**Hand-over after the visit to the regional works department**

The department looks after streets, drains and small demolition jobs. It is putting out a framework tender for a rotating hydraulic sorting grapple for its 2 to 5 t excavators. Crews want to pick rubble, kerbs and roots out of soil without a second man in the trench. With dealer sales we should plan on 300 a year.

What it must fit:
- CW05 quick coupler: 175 mm wide, 50 mm pin.
- Two double-acting circuits: 300 bar and 25 L/min for gripping, 140 bar and 8 L/min for turning. Couplings are ISO 7241-A, 3/8 inch.

What it must do:
- Carry 500 kg and close with 10 kN at each jaw's edge.
- Turn endlessly at 25 rpm with 540 N m.
- Open to at least 900 mm and close within 1.5 s.
- Let soil and stones up to 30 mm drop out through the jaws.
- Work lengthwise in a 500 mm trench.
- Stand no higher than 1,100 mm when closed, hoses aside, because the small machines lack lift height.
- Weigh no more than 180 kg with its hoses.
- Keep its grip if a hose bursts.

It lives in mud, grit and road salt, gets knocked against walls, and is greased by hand. The tender scores upkeep by the department's own depots: worn closing edges and worn bearings must be replaceable there without welding, and hydraulic spares must be ordinary trade items.

Price decides half the score. We need a factory cost of about 4,000 euros.

Our shop machines, welds, cuts and folds plate, and paints. Regular suppliers do castings, forgings, gears, heat treatment, plating, rubber, plastics and hydraulic components.

---

**What the tender asks of the steel**

Three cases size the grapple: full grip at 300 bar, one jaw jammed while the other is still driven, and 500 kg held at the end of the jaws. The last tips the rotating joint with about 5 kN x 0.5 m = 2.5 kN m.

**1. One cylinder lying between the jaws**

An upright cylinder with a crosshead is the usual alternative. The cylinder needed here is 308 mm between eyes when retracted, and the frame has 159 mm above the hinges. Standing it up adds about 149 mm to a closed height of 967 mm, which breaks the 1,100 mm limit. Two smaller cylinders, one to each shell, would double the seals and hoses.

So one cylinder floats between the upper levers of both shells and pushes each with the same force. Two diagonal links keep the shells within about 6 degrees of each other.

**2. Grip: what is needed and what is there**

- Needed: 10 kN x 432 mm = 4.3 kN m on each shell, closed.
- Cylinder: 65 mm bore at 300 bar gives 99.5 kN. On the 57.5 mm arm at either end of travel that is 5.7 kN m, or 13.3 kN at the closed blade before friction.
- Barrel: 5.6 mm wall, 190 MPa hoop stress at the bore, in S355. At the edge of the closing port's 6 mm drilling it is about three times that, beyond yield, so the fatigue life there has to be worked out before release and the wall thickened if it falls short.
- Main pins: 30 mm. At full grip each hinge takes about 113 kN. Its four bushes, 23.5 mm long, see 113,000 / (4 x 30 x 23.5) = 40 MPa. With one shell jammed this rises to about 90 MPa, so pins and bushes are hardened steel, greased.
- Links: with one shell jammed each carries 5.7 kN m / 44.6 mm / 2 = 64 kN. A 32 x 12.7 mm bar buckles at 72 kN even if its ends are free to tilt.

**3. Lever eyes from the blade's plate**

At full grip, each of the two lever eyes next to a cylinder eye takes 50 kN. Beside the 30 mm bore there is 24 x 12.7 mm of steel, so 163 MPa on average and several times that at the edge of the bore. S355 would yield there. These four levers are therefore cut from the same 12.7 mm wear steel as the blades. The other levers and the lugs stay in S355.

**4. Shells that sieve**

Each shell is 400 mm wide, with ten upright plates of 7.94 mm, two of them side plates. The gap between them is 35.6 mm. Twelve plates would leave 27.7 mm and hold back 30 mm stones. A tube, two cross strips and a blade carrier tie them together, all in 450 HB wear steel.

The 412 mm blade is the widest part; the pins end inside the shells. Each blade is held by five countersunk M12 screws, so a depot can change it with hand tools.

**5. Turning: a geared ring, with the axis left free for oil**

A direct-drive motor of about 300 cm³ would give the torque and speed, but it would sit on the axis, where the grip oil has to cross, and its shaft would carry the tipping load. A stock 80 cm³ orbital motor beside the axis is cheap and avoids both.

- Speed: 8 L/min / 80 cm³ = 100 rpm, and 18 to 72 teeth make 25 rpm.
- Torque: 143 N m x 4 = 572 N m, less about 6% friction = 540 N m.
- Structure: a four-point ball ring on a 273 mm ball circle takes the tipping load.
- Knocks: a crossover relief at 170 bar caps the drive at about 650 N m and lets the frame slip under harder knocks. A worm drive would hold better, but would pass every knock into its teeth.

The motor stays on the upper half, so only the two grip lines cross the joint, through a 40 mm swivel rotor.

**6. Holding the load after a burst hose**

A load-holding valve is bolted straight to the barrel's closing port. No hose lies between it and the oil that grips. A steel pilot pipe opens it, and its reliefs limit the closing end of the cylinder to about 330 bar and the opening end to 200 bar.

The opening end has the lower limit for the sake of the barrel's thread relief. At 300 bar that would be at about its fatigue limit each time opening stalls, and a crack there could throw off the gland. The relief valve is therefore set to keep the barrel to 200 bar with the full 25 L/min running through it: 200 / 300 = 67% of that limit, for a third less opening force. A stall then turns about 8 kW into heat in the valve, so the manual tells the driver to let go of the lever once the jaws are open.

**7. Plate and bar, for the 4,000 euros**

Cast shells and a cast housing would need patterns that 300 a year repay slowly, and every change costs again. Laser-cut plate, turned bar and welding need only jigs. The same aim picks the stock motor and a catalogue-type ring drilled to order over a special rotator.

**Making**

- Laser-cut S355: hooks, head plates, housing, covers, the frame's welded plates, link bars. The housing wall is folded and the drum wall rolled.
- Laser-cut wear steel: blades and the frame's floor plate, which are screwed on, and the shells' plates and cylinder levers, which are welded warm. Eyes are bored in line after welding, because welding moves them.
- Turned: hinge bosses, eyes and oil block in S355; pins in 42CrMo4, induction hardened and ground; bushes in 16MnCr5, case-hardened; piston, gland and swivel housing in ductile iron; hard-chromed rod and rotor.
- Hobbed and case-hardened: the pinion.
- Machined as weldments: the slewing ring's two seats, the hinge bosses, and the barrel, which is honed after its ports are welded on.
- Bought: slewing ring, motor, valves, seals, guide rings, hoses, fittings, couplings, nipples, screws.

**Hoses and pipes**

Four DN8 hoses leave one port cover and loop over the head. Inside, steel pipes feed the motor, and two DN6 hoses run from the swivel round the motor to the port cover. Two more roll in the frame as the barrel travels 72 mm.

**Assembly and service**

1. Weld, machine and paint the weldments; press in the bushes.
2. Screw the slewing ring under the housing and the frame under the ring.
3. Lower the swivel, then the motor with its pinion, through the top flange.
4. Pin cylinder, links and shells together on the bench, lift them into the frame from below, and fit the main pins.
5. Connect the frame's hoses; fit floor plate and blades.
6. Fit the port cover, tighten its four inner lines from above, and close the other covers.
7. Bolt on the hook head, fit the outer hoses, bleed and test.

Eleven nipples and one bulkhead grease point serve the bearings and the ring's teeth.

**Check against the brief**

The model below still lacks the stronger cylinder levers named under the weak spots and can't be released without them, nor before the barrel's fatigue life and the cost are worked out and the buyer has answered the two questions in the table and the one on creep.

| Target | Verdict |
|---|---|
| CW05 coupler | Width and pin met: 180 mm between hooks, 50.5 mm pin seat; the lock's end to be tried on a coupler |
| Two circuits, 3/8 couplings | Connections met; pressure loss at 25 L/min to be tested |
| 500 kg | To be tested; by friction alone it needs a coefficient of 0.25 at 2 x 10 kN |
| 10 kN at each edge | To be tested; 13.3 kN before friction |
| Endless turning | Met: no stop, and the grip oil crosses in a swivel |
| 25 rpm, 540 N m | Torque to be tested; speed missed, as 25 rpm is before motor leakage and faster gearing would cost torque. Question to the buyer: can the machines give more than 8 L/min, or will slightly under 25 rpm do? |
| Opening 900 mm | Met: 994 mm between edges |
| Closing in 1.5 s | To be tested; 145 mm at 125 mm/s = 1.2 s |
| 30 mm stones drop out | Met between the ribs, 35.6 mm; the 120 mm high carrier is solid |
| 500 mm trench | Met: 412 mm |
| 1,100 mm closed | Met: 967 mm |
| 180 kg | To be weighed; specified at 163 kg, my sum with head and hoses |
| Grip kept after a burst | To be tested |
| Mud, grit, road salt, knocks | To be tested; the ring has lip seals and the rod a wiper, but only grease keeps grit out of the pin joints |
| Edges and bearings without welding | Met: screwed blades, pressed bushes |
| Trade hydraulic spares | Partly met: motor, valves, seals and hoses are; the cylinder's and swivel's metal parts are our own. Question to the buyer: will these do as maker's spares, or must we design round a catalogue cylinder and swivel? |
| 4,000 euros | Not costed, which must be done before release; served by plate weldments, stock motor and catalogue-type ring |

**Weak spots still open, besides the barrel's drilling**

- The cylinder levers miss the usual fatigue margin: their bores are estimated at 605 to 637 MPa on every full grip, against a fatigue limit near 680. They need a cycle test. A break drops the load, so these four levers need thicker plate or wider eyes, sized for that margin; this costs weight and room beside the links and the holding valve. Between the cylinder eye and the link eyes there are 14 mm for the 12.7 mm plate, so the places of links, valve and hinge bosses have to be worked out anew.
- Grip oil runs at about 15 m/s through 6 mm drillings, which costs pressure and perhaps closing time. If the tests then miss 1.5 s, drillings and fittings must be wider.
- There is no slewing brake. Trapped oil holds the frame, so it can creep on a slope. The drive needs a holding brake, unless the buyer says that crews can work with the creep.

design.py (build123d, millimetres) builds the pieces and their assembly, and ends with product, the parts list, where each made piece names the folder of its shop programs. Its other words: bodies: what moves as one, the first standing still; joins: how the copies of a body hold; joints: a tree, each at 0 in the pose drawn; stops: copies that meet at the end of a range; loops: pins that close a linkage; couples: gears, screws, belts and cables; cables: drawn only; order: each copy with the way it comes from, and how far; show: about six seconds of the product at work; stands: false if it is held, hung or bolted down; mounted: what a wall, door or bench holds; part_of: the larger machine; digs: goes into the ground; in_place: wound, tied or threaded where it sits; carries: the load of its use; yearly: how many are made in a year; spec: the ratings, loads, sizes and flows of such a product; drives: what moves each axis; tools: tool points with their payload. Part 1 of 3:

FILE: design.py
"""Rotating sorting grapple for 2 to 5 t excavators, standing open on its blades."""
from math import acos, asin, atan2, cos, degrees, dist, hypot, pi, radians, sin, tan

from build123d import *


# ---------------------------------------------------------------- stock and threads
T3, T5, T6, T8, T10, T13, T19 = 3.04, 4.76, 6.35, 7.94, 9.53, 12.7, 19.05  # plate gauges
PITCH = {6: 1, 8: 1.25, 10: 1.5, 12: 1.75, 14: 2}
CLEAR = {6: 6.6, 8: 9, 10: 11, 12: 13.5, 14: 15.5}
FINE = 1.5  # pitch of the ports, pin ends, rod end and gland
LEAD_IN = 0.5
DOWEL_PRESS, DOWEL_SLIP = -0.02, 0.03  # reamers under and over the dowels
SQUEEZE, LIP_PRESS = 0.15, 0.8  # of a seal's free section; how far a dirt lip is bent
POINT, JIG_POINT = 140, 118  # drill points: carbide, and HSS in the jig
SIDES = (1, -1)


def polar(r, angle, centre=(0, 0)):
    return centre[0] + r * cos(radians(angle)), centre[1] + r * sin(radians(angle))


# ---------------------------------------------------------------- axes and linkage
HINGE_X, HINGE_Z = 190, 358
TIP = (307, -HINGE_Z)  # the blade's edge, from the hinge
SWING = degrees(atan2(TIP[0], HINGE_Z) + asin(HINGE_X / hypot(*TIP)))  # until the blades meet
LEVER = 68
UPPER = polar(LEVER, 90 + SWING / 2)  # cylinder pin, from the hinge; outward is +x
LOWER = polar(LEVER, -90 + SWING / 2)  # link pin of the left shell
UPPER_X, UPPER_Z = HINGE_X + UPPER[0], HINGE_Z + UPPER[1]
LOWER_X, LOWER_Z = -HINGE_X - LOWER[0], HINGE_Z + LOWER[1]
STROKE = -4 * UPPER[0]
LINK_L = dist((UPPER_X, UPPER_Z), (LOWER_X, LOWER_Z))
LINK_ANGLE = degrees(atan2(UPPER_Z - LOWER_Z, UPPER_X - LOWER_X))

# ---------------------------------------------------------------- shells, from the hinge
SHELL_W, RIB_T, RIB_COUNT = 400, T8, 10
RIB_YS = [(k / (RIB_COUNT - 1) - 0.5) * (SHELL_W - RIB_T) for k in range(RIB_COUNT)]
TUBE, TUBE_D, TUBE_WALL = (72, 24), 69.85, 6.35
TUBE_L, SADDLE_R = SHELL_W - 2 * RIB_T, TUBE_D / 2 + 0.2
VENT_D, VENT_ANGLE = 5, -70
LEAN = 2  # of the shell's back
BLADE_W, BLADE_H, BLADE_T, BLADE_LAND, BLADE_TOP = 412, 85, T13, 3, 8
BLADE_BOLT_V, BLADE_BOLT_YS = 48, [73 * k for k in range(-2, 3)]
BLADE_SINK_D = 27.2
CARRIER_T, CARRIER_FOOT, CARRIER_TOP = T6, 25, 145
SPARE_V, SPARE_SINK_D = 113, 24  # the empty row of holes
CROWN_R, CROWN_V = 140, 303
NOSE_R, THROAT, TOE = 39, (73, -148, -132), (256, -302, 8)
RIB_DEPTH, RIB_THROAT_R, RIB_TOE, LONG_RIB_TOE = 28, 100, 130, 72
LONG_RIB_YS = RIB_YS[2:3] + RIB_YS[4:6] + RIB_YS[7:8]  # these pass between the spare holes and back the carrier down to the blade's nuts
SHORT_RIB_YS = [y for y in RIB_YS[1:-1] if y not in LONG_RIB_YS]
RIB_HEAD = [(89, 65, 3), (*TUBE, 0), (80, -2, 0)]  # its end on the tube
STRIP_T, STRIP_W, STRIP_PROUD, NOTCH, SLOT_PLAY = T8, 17, 1.5, 8, 0.4
STRIP_ANGLE, STRIP_V = 45, 272
LEVER_T, INNER_Y, OUTER_Y = T13, 46, 86
LINK_Y = (INNER_Y + OUTER_Y) / 2
HUB_R, EYE_R, COLLAR_R, LUG_R, LUG_T = 30, 27, 44, 31, T13  # the levers' collars go right round the tube
SADDLE_ANGLE, SHOULDER, LUG_SHOULDER = 76, (44, 48, 26), (50, 46, 25)
EYE_LEAD_IN = 1
CROSS_SCREW_SEAT, CROSS_SCREW_L = 26, 50  # the M6 screws through the link pins
CROSS_THREAD_L, CROSS_DRILL_L = 12, 15  # beyond the pin
KEEPER = (30, 12.7, 6.35)
KEEPER_ANGLE = 20


def back(u, v):
    """A point on the shell's leaning back: u outward from the carrier's face, v up from the blade's edge."""
    return polar(v, 90 + LEAN, polar(u - BLADE_T + BLADE_LAND, LEAN, TIP))


CROWN = back(-CROWN_R, CROWN_V)
STRIPS = [(polar(CROWN_R, STRIP_ANGLE, CROWN), STRIP_ANGLE), (back(0, STRIP_V), LEAN)]  # place and outward way

# ---------------------------------------------------------------- frame
FRAME_TOP, TOP_T, TOP_L, FRAME_W, TOP_BULGE_R = 527, T10, 304, 240, 141
SEAT_D, SEAT_BORE, SEAT_T, SEAT_JOINT = 272, 220, 11, -67.5  # the slewing ring's seat: two halves that nest on the plate, faced as one in the welded frame
CHEEK_T, CHEEK_Y, CHEEK_TOP_X, CHEEK_R = T8, 102, 145, 37  # CHEEK_Y: the inner face
CHEEK_H, CHEEK_OUT = FRAME_TOP - TOP_T - HINGE_Z, CHEEK_Y + CHEEK_T
CHEEK_SLOPE = degrees(atan2(HINGE_X - CHEEK_TOP_X, CHEEK_H) + asin(CHEEK_R / hypot(HINGE_X - CHEEK_TOP_X, CHEEK_H)))
EDGE_W, EDGE_T, EDGE_L = 22.225, 6.35, 125
FRAME_COVER, FRAME_COVER_Z, FRAME_SCREWS = (244, 120, 14), 426, (208, 82)
FRAME_WINDOW = (176, 90, 20)
COVER_T = T3
FLOOR_Z, FLOOR_L, FLOOR_T = 316, 296, T6  # a gripped stone is pressed against the floor
FLOOR_BAY, FLOOR_SLOT = (-112, 192), (-40, 24)  # end and width of the room for lower levers and links
RAIL, RAIL_XS = (144, 19.05, 12.7), (-56, 0, 56)
RAIL_Y = CHEEK_Y - RAIL[1] / 2
THRUST_D, THRUST_T, END_PLAY = 47, 2.5, 0.5  # the hinge bushes' flanges, and the play at each
BOSS_Y, BOSS_L, BOSS_D, BOSS_STEP_D = OUTER_Y + LEVER_T / 2 + THRUST_T + END_PLAY, 48, 60.325, 52
BOSS_NIPPLE = 56  # up and outward, between the edge strip and the cross tube
BOSS_STEP = CHEEK_OUT - BOSS_Y
BOSS_OUTSIDE = [(BOSS_STEP_D - 2, 0), (BOSS_STEP_D, 1), (BOSS_STEP_D, BOSS_STEP), (BOSS_D, BOSS_STEP), (BOSS_D, BOSS_L - 1), (BOSS_D - 2, BOSS_L)]
LUG_Y = BOSS_Y + BOSS_L + THRUST_T + END_PLAY + LUG_T / 2

# ---------------------------------------------------------------- pins and bushes
PIN_BORE, PIN_D, PIN_EDGE = 30, 29.92, 1
BUSH_SEAT, BUSH_D, BUSH_L, BUSH_HOLE = 36, 36.05, 24, 3
BUSH_OUTSIDE = [(BUSH_D - 1, 0), (BUSH_D, 1.5), (BUSH_D, BUSH_L - 1.5), (BUSH_D - 1, BUSH_L)]
BUSH_GROOVE, BUSH_OIL_GROOVE = (BUSH_L / 2 - 2, 4, 35), (BUSH_L / 2 - 2, 4, 31.2)  # start, width, diameter
FLANGED_L = THRUST_T + 21  # two of them leave a grease chamber under the boss's nipple
FLANGED_OUTSIDE = [(THRUST_D - 1, 0), (THRUST_D, 0.5), (THRUST_D, THRUST_T), (BUSH_D, THRUST_T), (BUSH_D, FLANGED_L - 1.5), (BUSH_D - 1, FLANGED_L)]
FLANGED_RELIEF = (THRUST_T, 2, 35.2)
LINK_PIN_L = 2 * OUTER_Y + 12.5
PIN_HEAD_D, PIN_HEAD_T, PIN_FLAT, PIN_THREAD, PIN_DOG_D = 44, 6, 17, 20, 17.5
MAIN_GRIP, BASE_GRIP = 2 * LUG_Y + LUG_T + 0.2, 2 * INNER_Y + LEVER_T + 0.2
PIN_THREAD_END, PIN_END, PIN_CROSS = 19, 27, 21.5  # beyond the grip
SPRING_PIN_D, CASTLE_NUT_W, CASTLE_NUT_H = 4, 16, 22  # DIN 935 M20 x 1.5
LINK_EYE_D, LINK_EYE_L, LINK_BAR_W, LINK_BAR_T = 53.975, 26, 32, T13
LINK_NIPPLES = (50, -20)  # upper and lower eye, from the bar's line


def pin_outside(grip):
    return [(PIN_HEAD_D - 2, -PIN_HEAD_T), (PIN_HEAD_D, 1 - PIN_HEAD_T), (PIN_HEAD_D, 0), (PIN_D, 0), (PIN_D, grip - 2), (PIN_D - 1.5, grip), (PIN_THREAD, grip),
            (PIN_THREAD, grip + PIN_THREAD_END - 1.25), (PIN_DOG_D, grip + PIN_THREAD_END), (PIN_DOG_D, grip + PIN_END - 1), (PIN_DOG_D - 2, grip + PIN_END)]


def pin_reliefs(grip):
    """Under the head, and before the thread."""
    return (0, 2, 29.2), (grip + 2, 3, 17.7)


# ---------------------------------------------------------------- cylinder, stations from its base pin
BORE, BARREL_D, ROD_D = 65, 76.2, 40
ROD_RUNS = ROD_D - 0.04
CYL_EYE_D, CYL_EYE_L, CYL_EYE_FLAT, CYL_NIPPLE = 57.15, 78, 24, 130
CAP_T, CAP_SPIGOT = 8, 6
WELD_ROOT_D, WELD_BEVEL = 67, 3.5  # the cap's weld goes through the whole wall, and the spigot backs it
BARREL_AT, BARREL_L = CYL_EYE_FLAT + CAP_T, 237
PISTON_AT, PISTON_L, PISTON_D = BARREL_AT + CAP_SPIGOT, 45, BORE - 0.4
PISTON_NOSE_D, PISTON_NOSE_L = 46, 14  # it lands on the cap at the end of opening
ROD_AT, ROD_THREAD, PISTON_THREAD_L, PISTON_BORE = PISTON_AT + 2, 24, 26, 26
ROD_L, ROD_SHOULDER, ROD_SPIGOT = 2 * UPPER_X - CYL_EYE_FLAT - ROD_AT, PISTON_AT + PISTON_L - ROD_AT, 28
GLAND_L, GLAND_FLANGE, GLAND_NOSE, GLAND_THREAD, GLAND_THREAD_AT = 42, 6, 6, 70, 23.5
GLAND_AT = BARREL_AT + BARREL_L + GLAND_FLANGE - GLAND_L
CAP_OUTSIDE = [(BARREL_D - 2, 0), (BARREL_D, 1), (BARREL_D, CAP_T - WELD_BEVEL), (WELD_ROOT_D, CAP_T), (BORE - 0.1, CAP_T), (BORE - 0.1, CAP_T + CAP_SPIGOT - 1), (BORE - 2.1, CAP_T + CAP_SPIGOT)]
BARREL_OUTSIDE = [(WELD_ROOT_D, 0), (BARREL_D, WELD_BEVEL), (BARREL_D, BARREL_L - 1), (BARREL_D - 2, BARREL_L)]
BARREL_INSIDE = [(BORE + 0.6, 0), (BORE, 0.3), (BORE, BARREL_L - 18), (BORE + 1.6, BARREL_L - 16), (GLAND_THREAD, BARREL_L - 16), (GLAND_THREAD, BARREL_L)]
BARREL_RELIEF = (BARREL_L - 16, 3, GLAND_THREAD + 0.4)
PORT, STUD_L, PORT_THREAD_L, PORT_DEPTH, OIL_D = 14, 12, 14.5, 17, 6  # M14 x 1.5 ports to ISO 9974
BARREL_PORTS = [(0, 19), (13, 204), (90, 204)]  # angle and place of the holding valve's, the pilot line's and the opening hose's port
PORT_BOSS_D, PORT_BOSS_FACE = 22.225, 55  # heights on bosses and block are from the barrel's axis
PORT_BLOCK, PORT_BLOCK_L, PORT_BLOCK_FOOT, PORT_BLOCK_AXIS, PORT_BLOCK_DRILLS = 25.4, 40, 32.4, 47.5, (23, 8)
PORT_SPOT_D, PORT_SPOT_X = 23, PORT_BLOCK_L / 2 - 1  # the block's sealing face
ROD_OUTSIDE = [(ROD_THREAD - 2.4, 0), (ROD_THREAD, 1.2), (ROD_THREAD, ROD_SPIGOT), (PISTON_BORE - 1, ROD_SPIGOT), (PISTON_BORE - 0.05, ROD_SPIGOT + 1), (PISTON_BORE - 0.05, ROD_SHOULDER),
               (ROD_D - 2, ROD_SHOULDER), (ROD_RUNS, ROD_SHOULDER + 3), (ROD_RUNS, ROD_L - 5), (ROD_D - 10, ROD_L)]
ROD_RELIEF, ROD_RING_GROOVE = (ROD_SPIGOT - 3, 3, ROD_THREAD - 2.3), (ROD_SPIGOT + 5, 3, PISTON_BORE - 3.2)
PISTON_OUTSIDE = [(PISTON_NOSE_D - 1, 0), (PISTON_NOSE_D, LEAD_IN), (PISTON_NOSE_D, PISTON_NOSE_L), (PISTON_D - 1, PISTON_NOSE_L), (PISTON_D, PISTON_NOSE_L + LEAD_IN),
                  (PISTON_D, PISTON_L - LEAD_IN), (PISTON_D - 1, PISTON_L)]
PISTON_INSIDE = [(ROD_THREAD, 0), (ROD_THREAD, PISTON_THREAD_L), (PISTON_BORE, PISTON_THREAD_L), (PISTON_BORE, PISTON_L - 1.5), (PISTON_BORE + 1.5, PISTON_L)]
PISTON_GUIDE_GROOVE, PISTON_SEAL_GROOVE = (17, 15, BORE - 3), (35.5, 4.2, BORE - 11)
SET_SCREW_L, PISTON_SPANNER_HOLES = 10, [polar(17.5, s * 90) for s in SIDES]
GLAND_OUTSIDE = [(53, 0), (54, 0.5), (54, GLAND_NOSE), (BORE - 2, GLAND_NOSE), (BORE - 0.08, GLAND_NOSE + 1.5), (BORE - 0.08, GLAND_THREAD_AT), (GLAND_THREAD - 2, GLAND_THREAD_AT),
                 (GLAND_THREAD, GLAND_THREAD_AT + 1), (GLAND_THREAD, GLAND_L - GLAND_FLANGE), (BARREL_D, GLAND_L - GLAND_FLANGE), (BARREL_D, GLAND_L - 1), (BARREL_D - 2, GLAND_L)]
GLAND_BORE, WIPER_MOUTH, WIPER_LIP = ROD_D + 0.3, 45.5, 7  # the mouth leaves room for the wiper's lip
GLAND_INSIDE = [(GLAND_BORE + 1, 0), (GLAND_BORE, LEAD_IN), (GLAND_BORE, GLAND_L - 3), (WIPER_MOUTH, GLAND_L - 3), (WIPER_MOUTH, GLAND_L - LEAD_IN), (WIPER_MOUTH + 1, GLAND_L)]
GLAND_RING_GROOVE, BACK_UP_T, GLAND_RELIEF = (9.5, 5.5, BORE - 4.8), 1.4, (GLAND_L - GLAND_FLANGE - 3, 3, GLAND_THREAD - 2.4)
ROD_GUIDE_GROOVE, ROD_SEAL_GROOVE, WIPER_GROOVE = (8, 15, ROD_D + 3), (26, 6, 48), (36, 4, 48)
SPANNER_HOLES, SPANNER_D, SPANNER_DEPTH = [polar(29, 45 + 90 * k) for k in range(4)], 5, 5
HOLDING_VALVE, HOLDING_CORNER = (68, 42, 28), (-16, -16)  # up, along the barrel and outward, from its hollow bolt; the opening hose rolls over it
HOLDING_PORTS, HOLDING_CARTRIDGES, HOLDING_RING_SEAT = (41, 4), (17, 41), (19.4, 1.5)  # heights of its inlet and its pilot port, and of its cartridges

# ---------------------------------------------------------------- slewing ring and drive
RING_Z, RING_D, RING_H, RING_STEP = FRAME_TOP + SEAT_T, 332, 28, 6
BALL_CIRCLE, BALL_D, BALL_Z = 273, 12, 18  # BALL_Z: above the seat
OUTER_BOLTS = [polar(155, 15 + 30 * k) for k in range(12)]
INNER_R, INNER_THREAD_L = 121, 18
INNER_BOLT_ANGLES, DOWEL_ANGLE, DOWEL_D = (-45, -22.5, 0, 22.5, 45, 90), 11.25, 8  # in each half; the cheeks lie under 67.5 and 112.5 degrees
INNER_BOLTS = [polar(INNER_R, half + angle) for half in (0, 180) for angle in INNER_BOLT_ANGLES]
INNER_DOWELS = [polar(INNER_R, half + DOWEL_ANGLE) for half in (0, 180)]
SEAT_BOLTS, SEAT_DOWELS = [polar(INNER_R, angle - SEAT_JOINT) for angle in INNER_BOLT_ANGLES], [polar(INNER_R, DOWEL_ANGLE - SEAT_JOINT)]
RING_NIPPLE_ANGLE, RING_GRIP, V_RING_GROOVE = 120, 20, (RING_STEP - 5, 3.2, BALL_CIRCLE - 3.4)
MODULE, PINION_TEETH, RING_TEETH, BACKLASH, PRESSURE_ANGLE = 3, 18, 72, 0.2, 20
MOTOR_X = MODULE * (RING_TEETH - PINION_TEETH) / 2
MOTOR_PILOT, MOTOR_BOLT_Y, MOTOR_FLANGE_T = 82.55, 53.2, 14  # SAE A two-bolt flange
SHAFT_D, SHAFT_COLLAR, PINION_W, PINION_EDGE, KEY = 25, 8, 36, 0.3, (8, 7, 32)
KEYWAY_TO, END_WASHER_D = 15.8, 36
MOTOR_PORT_FACE, VALVE, VALVE_Z, VALVE_SCREWS = 48, (68, 64, 30), 106, (52, 30)
VALVE_RISE, VALVE_PORT_RISE = 10, 30  # its middle and its pipes' ports, above the motor's ports

# ---------------------------------------------------------------- housing and head
BASE_D, BASE_T, REGISTER, REGISTER_D = 338, T19, 3, RING_D + 0.1
BASE_Z = RING_Z + RING_STEP + RING_H - REGISTER
BASE_TOP = BASE_Z + BASE_T
BASE_HOLE_D, BASE_WINDOW = 52, (77, 72, 76, 66)
BASE_THREAD_L, BASE_DRILL_L = 12.25, 14.5
GREASE_PORT, STOP_X = polar(MODULE * RING_TEETH / 2, 180), -34  # the grease drops onto the ring's teeth
WALL_T, WALL_H, DRUM_R = T5, 156, 160
WALL_Y, WALL_X, WALL_END, WALL_CORNER, WALL_BEND_R = 122, -133, 110, 28, 10
DRUM_ANGLE = degrees(asin((WALL_Y - WALL_T) / DRUM_R))
COVER, COVER_Z, COVER_SCREWS = (172, 102, 12), 644, (144, 72)
WALL_WINDOW, PAD_D, PAD_T = (120, 78, 15), 20, T6
BULKHEAD_YS, HOSE_Z = (-45, -15, 15, 45), 645
BRASS_POINT, BRASS_THREAD = (-42, 654), 12
FLANGE_Z, FLANGE_T, HEAD_T = BASE_TOP + WALL_H, T10, T10
HEAD_Z = FLANGE_Z + FLANGE_T
HEAD_TOP = HEAD_Z + HEAD_T
HEAD_HALF = [(170, 138), (138, 175), (-152, 175), (-195, 132)]
HEAD_BOLTS = [(x, s * 151) for s in SIDES for x in (-123, -41, 41, 123)] + [(-174, s * 52) for s in SIDES]
HEAD_DOWELS, HEAD_DOWEL_D = [(138, s * 47) for s in SIDES], 10
FLANGE_WINDOW, FLANGE_WINDOW_X, FLANGE_MOTOR_R = (240, 220, 40), 2, 52
HOOK_T, HOOK_GAP = T19, 180  # takes a CW05 coupler, 175 wide
HOOK_SEAT, HOOK_TIP, HOOK_NOTCH = (-136, 85, -25.25), (-132, 119, 7), (75, 72, -15)  # the seat takes the CW05 coupler's 50 mm pin
HOOK_MOUTH = 52  # between the tip and the ramp, which curves round it
HOOK = [(-163, 0, 0), (168, 0, 0), (165, 9, 3), (116, 54, -5), (117, 70, -5), (160, 78, 3), (152, 89, 6), (104, 92, 12), HOOK_NOTCH, (55, 84, 4), (-13, 24, 93),
        (*HOOK_TIP[:2], -HOOK_TIP[2] - HOOK_MOUTH), HOOK_SEAT, HOOK_TIP, (-146, 82, 46)]

# ---------------------------------------------------------------- swivel
OIL_BLOCK_Z, OIL_BLOCK_L, OIL_BLOCK_D, OIL_BLOCK_HEAD_D, OIL_BLOCK_FLAT, OIL_PORT_Z = 488, 59, 58, 66, 26, 11
OIL_BLOCK_NECK, OIL_PILOT = FRAME_TOP - OIL_BLOCK_Z, 2
OIL_BLOCK_OUTSIDE = [(OIL_BLOCK_D - 2, 0), (OIL_BLOCK_D, 1), (OIL_BLOCK_D, OIL_BLOCK_NECK), (OIL_BLOCK_HEAD_D, OIL_BLOCK_NECK), (OIL_BLOCK_HEAD_D, OIL_BLOCK_L - 1), (OIL_BLOCK_HEAD_D - 2, OIL_BLOCK_L)]
OIL_BLOCK_THREAD_L, OIL_BLOCK_DRILL_L, OIL_BLOCK_FLAT_L = 21.5, 25, 24
ROTOR_Z, ROTOR_D, ROTOR_FOOT_D, ROTOR_FOOT, ROTOR_L = OIL_BLOCK_Z + OIL_BLOCK_L - OIL_PILOT, 40, 48, 45, 105
ROTOR_RUNS = ROTOR_D - 0.06
ROTOR_OUTSIDE = [(ROTOR_FOOT_D - 1.05, 0), (ROTOR_FOOT_D - 0.05, LEAD_IN), (ROTOR_FOOT_D - 0.05, ROTOR_FOOT), (ROTOR_RUNS, ROTOR_FOOT), (ROTOR_RUNS, ROTOR_L - 2.5), (ROTOR_D - 2, ROTOR_L)]
ROTOR_RELIEF = (ROTOR_FOOT, 2, 39.2)
ROTOR_BOLT_X, PASSAGE_Y, PASSAGE_D, FACE_RING_SEAT = 11, 10, 8, (12.2, 1.5)
SWIVEL_Z, SWIVEL_D, SWIVEL_L = ROTOR_Z + ROTOR_FOOT + 0.1, 76.2, ROTOR_L - ROTOR_FOOT - 0.2
SWIVEL_PORTS = {1: 18, -1: 42}  # side of the rotor's passage: height of its groove; the housing's port to that groove is on the other side
SWIVEL_SEAL_GROOVES = [(z, 4, 46) for z in (4, 28, 52)]
SWIVEL_OIL_GROOVES = [(z - 4, 8, 45) for z in SWIVEL_PORTS.values()]
SWIVEL_FLAT, SWIVEL_MOTOR_FLAT, STOP_SLOT, SWIVEL_CAP_D = 36, 32, (8.4, 8), 54
STOP_SLOT_END = STOP_X + 1.5  # the slot runs on past the dowel, so that the housing can follow the rotor's run-out

# ---------------------------------------------------------------- hoses
HOSE_D, HOSE_BORE = 15, 8
INNER_HOSE_D, PIPE_D, GREASE_LINE_D = 13, 8, 6  # compact DN6 hose to ISO 18752, 420 bar, least radius 50; steel pipe
UNION, UNION_GRIP, ADAPTER_HEX, ADAPTER_L = 16, 9, 8, 20  # the inner lines' 8S unions, M16 x 1.5
UNION_AT, UNION_NUT_L, INNER_END_L = ADAPTER_L - UNION_GRIP, 15, 42
ELBOW_RISE, ELBOW_BEND_R, ELBOW_REACH = 54, 18, 48
STUD_END_L, PILOT_RISE, PIPE_ELBOW, PIPE_BEND_R = 28, 16, (21, 30), 24
ROLLING_RUNS, ELBOW_DROOP = (40, 4), 3  # the rolling hoses run straight so far, and droop under the seat screws
SWIVEL_ELBOW_TILTS = (0, 30)  # the opening hose rises, to cross over the closing hose behind the motor
HEAD_LOOPS = [  # places and headings of these two hoses behind the motor, beside it and beside the swivel
    [((142, 0, 641), (-2, -10, 1)), ((MOTOR_X, -58, 646), (-4, -1, 0)), ((0, -57, 646), (-5, 1, 0))],
    [((140, 0, 692), (-2, 10, 1)), ((MOTOR_X, 61, 678), (-10, 3, -3)), ((0, 58, 655), (-9, -2, -2))],
]
BULKHEAD_L, HOSE_END_L, CRIMP_L = 22, 44, 42
SOCKET_L, PLUG_L, STRAP_REACH, FERRULE_L = 62, 50, 14, 22
HOSE_ROOT_X = WALL_X - BULKHEAD_L + UNION_GRIP - HOSE_END_L
LOOPS = [  # each outer hose's way over the head; its coupling hangs at the last point
    [(-384, -62, 655), (-486, -97, 808), (-400, -113, 952), (-249, -99, 986), (-78, -80, 947), (114, -79, 842), (190, -77, 772), (237, -75, 692)],
    [(-384, -36, 652), (-484, -78, 806), (-400, -95, 950), (-249, -81, 984), (-78, -62, 946), (114, -61, 840), (188, -55, 774), (246, -52, 702)],
    [(-396, 12, 656), (-496, 12, 807), (-401, -25, 969), (-215, -43, 999), (-31, -45, 944), (118, -44, 855), (192, -36, 786), (242, -28, 722)],
    [(-378, 44, 652), (-474, 0, 800), (-396, -31, 925), (-257, -44, 955), (-90, -40, 927), (96, -32, 840), (180, -16, 778), (214, -10, 712)],
]
LOOP_ENDS = [(28, 0, -96), (60, -10, -79), (57, 14, -81), (24, -10, -97)]


# ================================================================ sketches and features that many pieces share
def belt(circles):
    """The outline that runs anticlockwise round (x, y, r): r > 0 a round corner, r < 0 a hollow one, 0 a sharp one."""
    pairs = list(zip(circles, circles[1:] + circles[:1]))
    ways = [degrees(atan2(b[1] - a[1], b[0] - a[0]) + asin((a[2] - b[2]) / dist(a[:2], b[:2]))) for a, b in pairs]
    with BuildSketch() as sketch:
        with BuildLine():
            for (a, b), way, next_way in zip(pairs, ways, ways[1:] + ways[:1]):
                Line(polar(a[2], way - 90, a), polar(b[2], way - 90, b))
                if b[2]:
                    turn = (next_way - way) % 360 - 360 * (b[2] < 0)
                    ThreePointArc([polar(b[2], way - 90 + share * turn, b) for share in (0, 0.5, 1)])
        make_face()
    return sketch.sketch


def section(outside, inside=None):
    """Half the section of a round piece, from its (diameter, z) contours."""
    inside = inside or [(0, outside[0][1]), (0, outside[-1][1])]
    with BuildSketch(Plane.XZ) as sketch:
        Polygon([(d / 2, z) for d, z in outside + inside[::-1]], align=None)
    return sketch.sketch


def shaft(d, length, edge=1):
    return [(d - 2 * edge, 0), (d, edge), (d, length - edge), (d - 2 * edge, length)]


def bore(d, length, edge=LEAD_IN):
    return [(d + 2 * edge, 0), (d, edge), (d, length - edge), (d + 2 * edge, length)]


def steps(z, *lengths):
    """A contour from z upward, through (diameter, length) steps."""
    contour = []
    for d, length in lengths:
        contour += [(d, z), (d, z := z + length)]
    return contour


class Groove(BasePartObject):
    """A turned groove (start, width, diameter), in an outer face or in a bore."""

    def __init__(self, groove, inside=False):
        z, width, d = groove
        cut = Solid.make_cylinder(d / 2, width, Plane.XY.offset(z))
        super().__init__(cut if inside else Solid.make_cylinder(d, width, Plane.XY.offset(z)).cut(cut), mode=Mode.SUBTRACT)


class Drilled(BasePartObject):
    """A hole down from the face, with the drill's point; thread: (diameter, length) of its tapped mouth."""

    def __init__(self, d, depth, thread=None, point=POINT):
        contour = [(d, -depth), (d, -thread[1]), (thread[0], -thread[1]), (thread[0], 0)] if thread else [(d, -depth), (d, 0)]
        points = [(0, 0, -depth - d / 2 / tan(radians(point / 2))), *[(a / 2, 0, z) for a, z in contour], (0, 0, 0)]
        super().__init__(Solid.revolve(Face(Wire.make_polygon(points)), 360, Axis.Z), mode=Mode.SUBTRACT)


class Bored(BasePartObject):
    """A through bore from z = 0 up, with a lead-in at both mouths."""

    def __init__(self, d, length, edge=LEAD_IN):
        points = [(0, 0, 0), *[(a / 2, 0, z) for a, z in bore(d, length, edge)], (0, 0, length)]
        super().__init__(Solid.revolve(Face(Wire.make_polygon(points)), 360, Axis.Z), mode=Mode.SUBTRACT)


def at(point, z_dir=(0, 0, 1), x_dir=None):
    return Location(Plane(point, x_dir=x_dir, z_dir=z_dir))


def radial(r, angle, z, centre=(0, 0)):
    """A place on a round face, looking outward."""
    return at((*polar(r, angle, centre), z), (*polar(1, angle), 0))


def corners(size):
    return [(a * size[0] / 2, b * size[1] / 2) for a in SIDES for b in SIDES]


def teeth(count, tip_r, root_r, thick):
    """An involute wheel with a tooth on +x; thick is added to each tooth on the pitch circle."""
    pitch_r = MODULE * count / 2
    base_r = pitch_r * cos(radians(PRESSURE_ANGLE))
    involute = lambda r: degrees(tan(acos(min(base_r / r, 1))) - acos(min(base_r / r, 1)))
    half = lambda r: degrees((pi * MODULE / 2 + thick) / 2 / pitch_r) + involute(pitch_r) - involute(r)
    start = max(base_r, root_r)
    radii = [start + (tip_r - start) * k / 4 for k in range(5)]
    with BuildSketch() as wheel:
        with BuildLine():
            for k in range(count):
                mid, step = k * 360 / count, 360 / count
                for s in SIDES:
                    Spline([polar(r, mid + s * half(r)) for r in radii])
                    if root_r < start:
                        Line(polar(root_r, mid + s * half(start)), polar(start, mid + s * half(start)))
                ThreePointArc([polar(tip_r, mid + s * half(tip_r)) for s in (-1, 0, 1)])
                ThreePointArc([polar(root_r, mid + a) for a in (half(start), step / 2, step - half(start))])
        make_face()
    return wheel.sketch


# ================================================================ head
def make_hook():
    with BuildPart() as hook:
        extrude(belt(HOOK), HOOK_T)
    return hook.part


def head_outline():
    with BuildSketch() as outline:
        Polygon(HEAD_HALF + [(x, -y) for x, y in HEAD_HALF[::-1]], align=None)
        fillet(outline.vertices(), 15)
        with Locations(HEAD_BOLTS):
            Circle(CLEAR[14] / 2, mode=Mode.SUBTRACT)
    return outline.sketch


def make_head_plate():
    with BuildPart() as plate:
        extrude(head_outline(), HEAD_T)
        with Locations(HEAD_DOWELS):
            Hole((HEAD_DOWEL_D + DOWEL_SLIP) / 2)
    return plate.part


# ================================================================ rotator housing
def make_top_flange():
    with BuildPart() as flange:
        extrude(head_outline(), FLANGE_T)
        with BuildSketch():
            with Locations((FLANGE_WINDOW_X, 0)):
                RectangleRounded(*FLANGE_WINDOW)
            with Locations((MOTOR_X, 0)):
                Circle(FLANGE_MOTOR_R)
        extrude(amount=FLANGE_T, mode=Mode.SUBTRACT)
        with Locations(HEAD_DOWELS):
            Hole((HEAD_DOWEL_D + DOWEL_PRESS) / 2)
    return flange.part


def wall_faces(z):
    """The middles of the front, rear and port openings."""
    return [at((0, -WALL_Y, z), (0, -1, 0), (1, 0, 0)), at((0, WALL_Y, z), (0, 1, 0), (-1, 0, 0)), at((WALL_X, 0, z), (-1, 0, 0), (0, -1, 0))]


def make_housing_wall():
    half = [(WALL_END, WALL_Y), (WALL_X + WALL_CORNER, WALL_Y), (WALL_X, WALL_Y - WALL_CORNER)]
    faces = wall_faces(COVER_Z - BASE_TOP)
    with BuildPart() as wall:
        with BuildSketch():
            with BuildLine():
                FilletPolyline(half + [(x, -y) for x, y in half[::-1]], radius=WALL_BEND_R + WALL_T)
                offset(amount=WALL_T, side=Side.LEFT)
            make_face()
        extrude(amount=WALL_H)
        with BuildSketch(*faces):
            RectangleRounded(*WALL_WINDOW)
            with Locations(corners(COVER_SCREWS)):
                Circle(4)  # M8
        extrude(amount=-WALL_T, mode=Mode.SUBTRACT)
    return wall.part


def make_thread_pad():  # welded behind the wall and tapped with it
    with BuildPart() as pad:
        Cylinder(PAD_D / 2, PAD_T, align=(Align.CENTER, Align.CENTER, Align.MIN))
        Hole(4)  # M8
    return pad.part


def make_drum_wall():
    with BuildPart() as drum:
        with BuildSketch(Plane.XZ.rotated((0, 0, -DRUM_ANGLE))):
            with Locations((DRUM_R, 0)):
                Rectangle(WALL_T, WALL_H, align=(Align.MAX, Align.MIN))
        revolve(axis=Axis.Z, revolution_arc=2 * DRUM_ANGLE)
    return drum.part


def make_base_plate():
    with BuildPart() as base:
        with BuildSketch():
            Circle(BASE_D / 2)
            Circle(BASE_HOLE_D / 2, mode=Mode.SUBTRACT)
            r, start, sweep, width = BASE_WINDOW
            for s in SIDES:
                SlotArc(Edge.make_three_point_arc(*[polar(r, s * (start + share * sweep)) for share in (0, 0.5, 1)]), width, mode=Mode.SUBTRACT)
        extrude(amount=BASE_T)
        revolve(section([(REGISTER_D + 2 * LEAD_IN, 0), (REGISTER_D, LEAD_IN), (REGISTER_D, REGISTER)]), Axis.Z, mode=Mode.SUBTRACT)
        with Locations((MOTOR_X, 0)):
            Hole(MOTOR_PILOT / 2)
        with Locations([(MOTOR_X, s * MOTOR_BOLT_Y) for s in SIDES]):
            Hole(6)  # M12
        with Locations(GREASE_PORT):
            Hole(4)  # M8
        with Locations((STOP_X, 0)):
            Hole((DOWEL_D + DOWEL_PRESS) / 2)
        with Locations([at((x, y, REGISTER), (0, 0, -1)) for x, y in OUTER_BOLTS]):
            Drilled(10 - PITCH[10], BASE_DRILL_L, (10, BASE_THREAD_L), point=180)
    return base.part


def cover_outline(size, screws):
    with BuildSketch() as outline:
        RectangleRounded(*size)
        with Locations(corners(screws)):
            Circle(CLEAR[8] / 2, mode=Mode.SUBTRACT)
    return outline.sketch


def make_rear_cover():
    with BuildPart() as cover:
        extrude(cover_outline(COVER, COVER_SCREWS), COVER_T)
    return cover.part


def make_front_cover():
    with BuildPart() as cover:
        extrude(cover_outline(COVER, COVER_SCREWS), COVER_T)
        with Locations((BRASS_POINT[0], BRASS_POINT[1] - COVER_Z)):
            Hole(BRASS_THREAD / 2 + 0.25)
    return cover.part


def make_port_cover():
    with BuildPart() as cover:
        extrude(cover_outline(COVER, COVER_SCREWS), COVER_T)
        with Locations([(y, HOSE_Z - COVER_Z) for y in BULKHEAD_YS]):
            Hole(UNION / 2 + 0.25)
    return cover.part


# ================================================================ drive and swivel
def make_pinion():
    pitch_r = MODULE * PINION_TEETH / 2
    root_r = pitch_r - 1.25 * MODULE
    with BuildPart() as pinion:
        with BuildSketch() as wheel:
            add(teeth(PINION_TEETH, pitch_r + MODULE, root_r, -BACKLASH))
            fillet([corner for corner in wheel.vertices() if hypot(corner.X, corner.Y) < root_r + 0.01], 0.45 * MODULE)
        extrude(amount=PINION_W)
        revolve(section(shaft(2 * (pitch_r + MODULE) + 0.02, PINION_W, PINION_EDGE)), Axis.Z, mode=Mode.INTERSECT)
        Bored(SHAFT_D, PINION_W)
        Box(KEYWAY_TO, KEY[0], PINION_W, align=(Align.MIN, Align.CENTER, Align.MIN), mode=Mode.SUBTRACT)
    return pinion.part


def make_end_washer():
    with BuildPart() as washer:
        with BuildSketch():
            Circle(END_WASHER_D / 2)
            Circle(CLEAR[8] / 2, mode=Mode.SUBTRACT)
        extrude(amount=T3)
    return washer.part


def make_swivel_rotor():
    with BuildPart() as rotor:
        revolve(section(ROTOR_OUTSIDE), Axis.Z)
        Groove(ROTOR_RELIEF)
        with Locations([(s * ROTOR_BOLT_X, 0) for s in SIDES]):
            Hole(CLEAR[8] / 2)
        for s, z in SWIVEL_PORTS.items():
            with Locations(at((0, s * PASSAGE_Y, 0), (0, 0, -1))):
                Drilled(PASSAGE_D, ROTOR_FOOT + z)
                Hole(FACE_RING_SEAT[0] / 2, FACE_RING_SEAT[1])
            with Locations(radial(ROTOR_D / 2, s * 90, ROTOR_FOOT + z - 2)):
                Drilled(OIL_D, ROTOR_D / 2 - PASSAGE_Y, point=JIG_POINT)
    return rotor.part


def make_swivel_housing():
    with BuildPart() as housing:
        revolve(section(shaft(SWIVEL_D, SWIVEL_L), bore(ROTOR_D, SWIVEL_L, 1)), Axis.Z)
        for groove in SWIVEL_SEAL_GROOVES + SWIVEL_OIL_GROOVES:
            Groove(groove, inside=True)
        split(bisect_by=Plane.YZ.offset(SWIVEL_MOTOR_FLAT), keep=Keep.BOTTOM)
        for s, z in SWIVEL_PORTS.items():
            split(bisect_by=Plane((0, -s * SWIVEL_FLAT, 0), z_dir=(0, -s, 0)), keep=Keep.BOTTOM)
            with Locations(radial(SWIVEL_FLAT, -s * 90, z)):
                Drilled(PORT - FINE, SWIVEL_FLAT - ROTOR_D / 2 + 2, (PORT, PORT_THREAD_L))
        with BuildSketch():
            with Locations((STOP_SLOT_END - 5, 0)):
                SlotCenterToCenter(10, STOP_SLOT[0])
        extrude(amount=STOP_SLOT[1], mode=Mode.SUBTRACT)
    return housing.part


def make_swivel_cap():
    with BuildPart() as cap:
        with BuildSketch():
            Circle(SWIVEL_CAP_D / 2)
            with Locations([(s * ROTOR_BOLT_X, 0) for s in SIDES]):
                Circle(CLEAR[8] / 2, mode=Mode.SUBTRACT)
        extrude(amount=T6)
    return cap.part


def make_oil_block():
    floor = OIL_BLOCK_L - OIL_PILOT
    with BuildPart() as block:
        revolve(section(OIL_BLOCK_OUTSIDE), Axis.Z)
        revolve(section([(ROTOR_FOOT_D, floor), (ROTOR_FOOT_D, OIL_BLOCK_L - LEAD_IN), (ROTOR_FOOT_D + 2 * LEAD_IN, OIL_BLOCK_L)]), Axis.Z, mode=Mode.SUBTRACT)
        for s in SIDES:
            with Locations((0, s * (OIL_BLOCK_FLAT + 5), 0)):
                Box(OIL_BLOCK_D, 10, OIL_BLOCK_FLAT_L, align=(Align.CENTER, Align.CENTER, Align.MIN), mode=Mode.SUBTRACT)
            with Locations(radial(OIL_BLOCK_FLAT, s * 90, OIL_PORT_Z)):
                Drilled(PORT - FINE, PORT_DEPTH, (PORT, PORT_THREAD_L))
            with Locations((0, s * PASSAGE_Y, floor)):
                Drilled(OIL_D, floor - OIL_PORT_Z)
            with Locations((s * ROTOR_BOLT_X, 0, floor)):
                Drilled(6.8, OIL_BLOCK_DRILL_L, (8, OIL_BLOCK_THREAD_L))
    return block.part


# ================================================================ frame
def make_frame_top():
    with BuildPart() as top:
        with BuildSketch():
            RectangleRounded(TOP_L, FRAME_W, 6)
            Circle(TOP_BULGE_R)
            Circle(OIL_BLOCK_D / 2 + 0.2, mode=Mode.SUBTRACT)
        extrude(amount=TOP_T)
        with Locations(INNER_BOLTS):
            Hole(CLEAR[10] / 2)
        with Locations(INNER_DOWELS):
            Hole((DOWEL_D + DOWEL_SLIP) / 2)
    return top.part


def make_ring_seat():
    with BuildPart() as seat:
        revolve(section(steps(0, (SEAT_D, SEAT_T)), steps(0, (SEAT_BORE, SEAT_T))), Axis.Z, 180)
        with Locations(SEAT_BOLTS):
            Hole(CLEAR[10] / 2)
        with Locations(SEAT_DOWELS):
            Hole((DOWEL_D + DOWEL_SLIP) / 2)
    return seat.part


def make_cheek():
    foot = [(s * FLOOR_L / 2, FLOOR_Z - HINGE_Z, 0) for s in (-1, 1)]
    with BuildPart() as cheek:
        extrude(belt([(HINGE_X, 0, CHEEK_R), (CHEEK_TOP_X, CHEEK_H, 0), (-CHEEK_TOP_X, CHEEK_H, 0), (-HINGE_X, 0, CHEEK_R), *foot]), CHEEK_T)
        with BuildSketch():
            with Locations([(s * HINGE_X, 0) for s in SIDES]):
                Circle(BOSS_STEP_D / 2 + 0.15)
            with Locations((0, FRAME_COVER_Z - HINGE_Z)):
                RectangleRounded(*FRAME_WINDOW)
                with Locations(corners(FRAME_SCREWS)):
                    Circle(4)  # M8
        extrude(amount=CHEEK_T, mode=Mode.SUBTRACT)
    return cheek.part


def make_edge_strip():
    mitre = EDGE_T * tan(radians(CHEEK_SLOPE))
    with BuildPart() as strip:
        with BuildSketch(Plane.XZ):
            Polygon((0, 0), (EDGE_L, 0), (EDGE_L, EDGE_T), (mitre, EDGE_T), align=None)
        extrude(amount=EDGE_W / 2, both=True)
    return strip.part


def make_hinge_boss():
    with BuildPart() as boss:
        revolve(section(BOSS_OUTSIDE, bore(BUSH_SEAT, BOSS_L, EYE_LEAD_IN)), Axis.Z)
        with Locations(radial(BOSS_D / 2, 0, BOSS_L / 2)):
            Hole(3, (BOSS_D - BUSH_SEAT) / 2 + 1)  # M6
    return boss.part


def make_rail():
    with BuildPart() as rail:
        Box(*RAIL, align=(Align.CENTER, Align.CENTER, Align.MIN))
        with Locations([(x, 0) for x in RAIL_XS]):
            Hole(4)  # M8
    return rail.part


def make_floor_plate():
    with BuildPart() as floor:
        with BuildSketch() as outline:
            Rectangle(FLOOR_L, FRAME_W)
            with Locations((FLOOR_BAY[0], 0)):
                Rectangle(FLOOR_L, FLOOR_BAY[1], align=(Align.MAX, Align.CENTER), mode=Mode.SUBTRACT)
            with Locations([(FLOOR_SLOT[0], s * LINK_Y) for s in SIDES]):
                Rectangle(FLOOR_L, FLOOR_SLOT[1], align=(Align.MAX, Align.CENTER), mode=Mode.SUBTRACT)
            fillet(outline.vertices(), 5)
            with Locations([(x, s * RAIL_Y) for s in SIDES for x in RAIL_XS]):
                Circle(CLEAR[8] / 2, mode=Mode.SUBTRACT)
        extrude(amount=FLOOR_T)
    return floor.part


def make_frame_cover():
    with BuildPart() as cover:
        extrude(cover_outline(FRAME_COVER, FRAME_SCREWS), COVER_T)
    return cover.part


# ================================================================ shells
def notches():
    """Seats of the two cross strips in a rib or side plate."""
    with BuildSketch() as seats:
        with Locations([Location(place, angle) for place, angle in STRIPS]):
            Rectangle(2 * NOTCH, STRIP_T + SLOT_PLAY)
    return seats.sketch


def make_side_plate():
    foot = [(*back(u, v), 0) for u, v in ((-CARRIER_T, CARRIER_FOOT + 8), (-CARRIER_T, CARRIER_TOP), (0, CARRIER_TOP))]
    with BuildPart() as plate:
        extrude(belt([(*TUBE, NOSE_R), THROAT, TOE, *foot, (*CROWN, CROWN_R)]), RIB_T)
        extrude(notches(), RIB_T, mode=Mode.SUBTRACT)
    return plate.part


def rib_to(toe):
    """A rib whose toe lies on the carrier, so far above the blade's edge."""
    throat = (*back(-RIB_DEPTH - RIB_THROAT_R, CROWN_V - 5), -RIB_THROAT_R)
    foot = [(*back(u, v), 0) for u, v in ((-RIB_DEPTH, CARRIER_TOP + 5), (-CARRIER_T - 4, toe), (-CARRIER_T, toe), (-CARRIER_T, CARRIER_TOP), (0, CARRIER_TOP))]
    with BuildPart() as rib:
        extrude(belt([*RIB_HEAD, throat, *foot, (*CROWN, CROWN_R)]), RIB_T)
        extrude(notches(), RIB_T, mode=Mode.SUBTRACT)
        with Locations(TUBE):
            Hole(SADDLE_R)
    return rib.part


def make_rib():
    return rib_to(RIB_TOE)


def make_long_rib():
    return rib_to(LONG_RIB_TOE)


def make_cross_strip():
    with BuildPart() as strip:
        with BuildSketch():
            Rectangle(STRIP_W, SHELL_W, align=(Align.MAX, Align.CENTER))
            with Locations([(-STRIP_PROUD - NOTCH, y) for y in RIB_YS]):
                Rectangle(STRIP_W, RIB_T + SLOT_PLAY, align=(Align.MAX, Align.CENTER), mode=Mode.SUBTRACT)
        extrude(amount=STRIP_T)
    return strip.part


def make_cross_tube():
    with BuildPart() as tube:
        with BuildSketch():
            Circle(TUBE_D / 2)
            Circle(TUBE_D / 2 - TUBE_WALL, mode=Mode.SUBTRACT)
        extrude(amount=TUBE_L / 2, both=True)
        with Locations(radial(TUBE_D / 2, VENT_ANGLE, 0)):
            Drilled(VENT_D, TUBE_WALL + 1)
    return tube.part


def make_blade_carrier():
    with BuildPart() as carrier:
        with BuildSketch():
            with Locations((0, CARRIER_FOOT)):
                Rectangle(SHELL_W, CARRIER_TOP - CARRIER_FOOT, align=(Align.CENTER, Align.MIN))
            with Locations([(y, BLADE_BOLT_V) for y in BLADE_BOLT_YS]):
                Circle(CLEAR[12] / 2, mode=Mode.SUBTRACT)
        extrude(amount=CARRIER_T)
        with Locations([at((y, SPARE_V, 0), (0, 0, -1)) for y in BLADE_BOLT_YS]):
            CounterSinkHole(CLEAR[12] / 2, SPARE_SINK_D / 2, counter_sink_angle=90)
    return carrier.part


def make_blade():
    with BuildPart() as blade:
        Box(BLADE_W, BLADE_H, BLADE_T, align=(Align.CENTER, Align.MIN, Align.MIN))
        chamfer(blade.edges().filter_by(Axis.X).group_by(Axis.Y)[0].sort_by(Axis.Z)[0], BLADE_T - BLADE_LAND)
        chamfer(blade.edges().filter_by(Axis.X).group_by(Axis.Y)[-1].sort_by(Axis.Z)[-1], BLADE_TOP)
        with Locations([(y, BLADE_BOLT_V, BLADE_T) for y in BLADE_BOLT_YS]):
            CounterSinkHole(CLEAR[12] / 2, BLADE_SINK_D / 2, counter_sink_angle=90)
    return blade.part

def along_arm(pin, r):
    """A place on a lever's arm, r beyond its upper or lower pin, looking away from the hinge."""
    return radial(r, degrees(atan2(pin[1], pin[0])), LEVER_T / 2, pin)


def lever(pins, screwed=False, shoulder=()):
    """A plate round its eyes, with a collar round the cross tube."""
    eyes = [(*UPPER, EYE_R)] * (UPPER in pins) + [(0, 0, HUB_R)] + [(*LOWER, EYE_R)] * (LOWER in pins)
    with BuildPart() as plate:
        extrude(belt([*eyes, (*TUBE, COLLAR_R), *shoulder]), LEVER_T)
        with Locations(TUBE):
            Hole(SADDLE_R)
        with Locations((0, 0), *pins):
            Bored(PIN_BORE, LEVER_T, EYE_LEAD_IN)
        if screwed:  # a screw goes through eye and pin into the arm
            split(bisect_by=Plane(along_arm(pins[0], CROSS_SCREW_SEAT)), keep=Keep.BOTTOM)
            with Locations(along_arm(pins[0], CROSS_SCREW_SEAT)):
                Hole(CLEAR[6] / 2, CROSS_SCREW_SEAT)
            with Locations(along_arm(pins[0], 0)):
                Drilled(6 - PITCH[6], PIN_BORE / 2 + CROSS_DRILL_L, (6, PIN_BORE / 2 + CROSS_THREAD_L), JIG_POINT)
    return plate.part


def make_inner_lever():
    return lever([UPPER])


def make_outer_lever():
    return lever([UPPER], screwed=True)


def make_double_lever():
    return lever([UPPER, LOWER])


def make_lower_lever():
    return lever([LOWER], screwed=True, shoulder=[SHOULDER])


def make_hinge_lug():
    horns = [(*polar(SADDLE_R + 7, SADDLE_ANGLE + turn, TUBE), 0) for turn in (180, 0)]
    with BuildPart() as lug:
        extrude(belt([(0, 0, LUG_R), *horns, LUG_SHOULDER]), LUG_T)
        with Locations(TUBE):
            Hole(SADDLE_R)
        Bored(PIN_BORE, LUG_T, EYE_LEAD_IN)
    return lug.part


def make_keeper():
    with BuildPart() as keeper:
        Box(*KEEPER, align=(Align.CENTER, Align.MIN, Align.MIN))
    return keeper.part


# ================================================================ pins, bushes and links
def headed_pin(grip):
    with BuildPart() as pin:
        revolve(section(pin_outside(grip)), Axis.Z)
        for relief in pin_reliefs(grip):
            Groove(relief)
        split(bisect_by=Plane.YZ.offset(PIN_FLAT), keep=Keep.BOTTOM)
        with Locations(radial(0, 0, grip + PIN_CROSS)):
            Hole(SPRING_PIN_D / 2)
    return pin.part


def make_main_pin():
    return headed_pin(MAIN_GRIP)


def make_base_pin():
    return headed_pin(BASE_GRIP)


def make_link_pin():
    with BuildPart() as pin:
        revolve(section(shaft(PIN_D, LINK_PIN_L, PIN_EDGE)), Axis.Z)
        with Locations([radial(0, 0, LINK_PIN_L / 2 + s * OUTER_Y) for s in SIDES]):
            Hole(CLEAR[6] / 2)
    return pin.part


def make_bush():
    with BuildPart() as bush:
        revolve(section(BUSH_OUTSIDE, bore(PIN_BORE, BUSH_L)), Axis.Z)
        Groove(BUSH_GROOVE)
        Groove(BUSH_OIL_GROOVE, inside=True)
        with Locations(radial(BUSH_D / 2, 0, BUSH_L / 2)):
            Hole(BUSH_HOLE / 2, 5)
    return bush.part


def make_flanged_bush():
    with BuildPart() as bush:
        revolve(section(FLANGED_OUTSIDE, bore(PIN_BORE, FLANGED_L, EYE_LEAD_IN)), Axis.Z)
        Groove(FLANGED_RELIEF)
    return bush.part


def make_link_bar():
    with BuildPart() as bar:
        with BuildSketch():
            Rectangle(LINK_L, LINK_BAR_W)
            with Locations([(s * LINK_L / 2, 0) for s in SIDES]):
                Circle(LINK_EYE_D / 2 + 0.05, mode=Mode.SUBTRACT)
        extrude(amount=LINK_BAR_T)
    return bar.part


def make_link_eye():
    with BuildPart() as eye:
        revolve(section(shaft(LINK_EYE_D, LINK_EYE_L), bore(BUSH_SEAT, LINK_EYE_L, EYE_LEAD_IN)), Axis.Z)
        with Locations(radial(LINK_EYE_D / 2, 0, LINK_EYE_L / 2)):
            Hole(3, (LINK_EYE_D - BUSH_SEAT) / 2 + 1)  # M6
    return eye.part


# ================================================================ cylinder
def make_cylinder_eye():
    with BuildPart() as eye:
        revolve(section(shaft(CYL_EYE_D, CYL_EYE_L), bore(BUSH_SEAT, CYL_EYE_L, EYE_LEAD_IN)), Axis.Z)
        split(bisect_by=Plane.YZ.offset(CYL_EYE_FLAT), keep=Keep.BOTTOM)
        with Locations(radial(CYL_EYE_D / 2, CYL_NIPPLE, CYL_EYE_L / 2)):
            Hole(3, (CYL_EYE_D - BUSH_SEAT) / 2 + 1)  # M6
    return eye.part


def make_base_cap():
    with BuildPart() as cap:
        revolve(section(CAP_OUTSIDE), Axis.Z)
    return cap.part


def make_barrel():
    with BuildPart() as barrel:
        revolve(section(BARREL_OUTSIDE, BARREL_INSIDE), Axis.Z)
        Groove(BARREL_RELIEF, inside=True)
        with Locations([radial(BARREL_D / 2, angle, z) for angle, z in BARREL_PORTS]):
            Hole(OIL_D / 2, 8)
    return barrel.part


def make_port_boss():
    with BuildPart() as boss:
        Cylinder(PORT_BOSS_D / 2, PORT_BOSS_FACE, align=(Align.CENTER, Align.CENTER, Align.MIN))
        Cylinder(BARREL_D / 2, BARREL_D, rotation=(90, 0, 0), mode=Mode.SUBTRACT)
        with Locations((0, 0, PORT_BOSS_FACE)):
            Drilled(PORT - FINE, PORT_BOSS_FACE, (PORT, PORT_THREAD_L))
    return boss.part


def make_port_block():
    with BuildPart() as block:
        with Locations((0, 0, PORT_BLOCK_FOOT)):
            Box(PORT_BLOCK_L, PORT_BLOCK, PORT_BLOCK, align=(Align.CENTER, Align.CENTER, Align.MIN))
        Cylinder(BARREL_D / 2, BARREL_D, rotation=(90, 0, 0), mode=Mode.SUBTRACT)
        with Locations(radial(PORT_SPOT_X, 0, PORT_BLOCK_AXIS)):
            Cylinder(PORT_SPOT_D / 2, 2, align=(Align.CENTER, Align.CENTER, Align.MIN), mode=Mode.SUBTRACT)
            Drilled(PORT - FINE, PORT_BLOCK_DRILLS[0], (PORT, PORT_THREAD_L))
        with Locations(at((0, 0, BARREL_D / 2 - 1), (0, 0, -1))):
            Drilled(OIL_D, PORT_BLOCK_DRILLS[1] + 1)
    return block.part


def make_rod():
    with BuildPart() as rod:
        revolve(section(ROD_OUTSIDE), Axis.Z)
        Groove(ROD_RELIEF)
        Groove(ROD_RING_GROOVE)
    return rod.part


def make_piston():
    with BuildPart() as piston:
        revolve(section(PISTON_OUTSIDE, PISTON_INSIDE), Axis.Z)
        Groove(PISTON_GUIDE_GROOVE)
        Groove(PISTON_SEAL_GROOVE)
        with Locations(radial(PISTON_NOSE_D / 2, 0, PISTON_NOSE_L / 2)):
            Hole(3, PISTON_NOSE_D / 2)  # M6, locks it on the rod's thread
        with Locations([at((x, y, 0), (0, 0, -1)) for x, y in PISTON_SPANNER_HOLES]):
            Drilled(SPANNER_D, SPANNER_DEPTH, point=JIG_POINT)
    return piston.part


def make_gland():
    with BuildPart() as gland:
        revolve(section(GLAND_OUTSIDE, GLAND_INSIDE), Axis.Z)
        Groove(GLAND_RING_GROOVE)
        Groove(GLAND_RELIEF)
        for groove in (ROD_GUIDE_GROOVE, ROD_SEAL_GROOVE, WIPER_GROOVE):
            Groove(groove, inside=True)
        with Locations([(x, y, GLAND_L) for x, y in SPANNER_HOLES]):
            Drilled(SPANNER_D, SPANNER_DEPTH, point=JIG_POINT)
    return gland.part


# ================================================================ bought parts
def hexagon(across, z=0):
    with BuildSketch(Plane.XY.offset(z)) as sketch:
        RegularPolygon(across / 2, 6, major_radius=False)
    return sketch.sketch


def make_cap_screw(d, length):
    head, key = {6: (10, 5), 8: (13, 6), 10: (16, 8), 12: (18, 10), 14: (21, 12)}[d]
    with BuildPart() as screw:
        revolve(section([(d - 1.2, -length), (d, 0.6 - length), (d, 0), (head, 0), (head, 0.9 * d), (head - 0.2 * d, d)]), Axis.Z)
        extrude(hexagon(key, d), -0.55 * d, mode=Mode.SUBTRACT)
    return screw.part


def make_button_screw(length):
    with BuildPart() as screw:
        revolve(section([(6.8, -length), (8, 0.6 - length), (8, 0), (14, 0), (14, 0.7), (12.7, 1.8), (9.8, 3.4), (6.2, 4.4)]), Axis.Z)
        extrude(hexagon(5, 4.4), -2.6, mode=Mode.SUBTRACT)
    return screw.part


def make_blade_screw():
    with BuildPart() as screw:
        revolve(section([(9.6, -45), (12, -43.8), (12, -7.44), (26.88, 0)]), Axis.Z)
        extrude(hexagon(8), -4.3, mode=Mode.SUBTRACT)
    return screw.part


def make_set_screw():
    with BuildPart() as screw:
        revolve(section([(4, -SET_SCREW_L), (6, 1 - SET_SCREW_L), (6, -0.5), (5, 0)]), Axis.Z)
        extrude(hexagon(3), -3.5, mode=Mode.SUBTRACT)
    return screw.part


def make_nut(d, across, high, collar=0):
    with BuildPart() as nut:
        extrude(hexagon(across), high)
        revolve(section(shaft(1.16 * across, high, 0.08 * across)), Axis.Z, mode=Mode.INTERSECT)
        if collar:
            revolve(section([(0.94 * across, high), (0.94 * across, high + 0.7 * collar), (0.8 * across, high + collar)]), Axis.Z)
        Hole(d / 2)
    return nut.part


def make_castle_nut():
    crown = CASTLE_NUT_H - CASTLE_NUT_W
    with BuildPart() as nut:
        extrude(hexagon(30), CASTLE_NUT_H)
        revolve(section([(29, 0), (35, 1.7), (35, CASTLE_NUT_W - 2.5), (28, CASTLE_NUT_W - 0.5), (28, CASTLE_NUT_H)]), Axis.Z, mode=Mode.INTERSECT)
        Hole(PIN_THREAD / 2)
        with Locations((0, 0, CASTLE_NUT_W + crown / 2)):
            for angle in (0, 60, 120):
                Box(30, 4.5, crown, rotation=(0, 0, angle), mode=Mode.SUBTRACT)
    return nut.part


def make_ring(inside, outside, thick):
    with BuildPart() as ring:
        revolve(section(steps(0, (outside, thick)), steps(0, (inside, thick))), Axis.Z)
    return ring.part


def make_seal(groove, runs_on):
    """A seal about the middle of its groove; its lip is drawn free."""
    _, width, d = groove
    lip, half = d + (runs_on - d) / (1 - SQUEEZE), 0.45 * width
    with BuildPart() as ring:
        revolve(section([((d + lip) / 2, -half), (lip, -half / 3), (lip, half / 3), ((d + lip) / 2, half)], [(d, -half), (d, half)]), Axis.Z)
    return ring.part
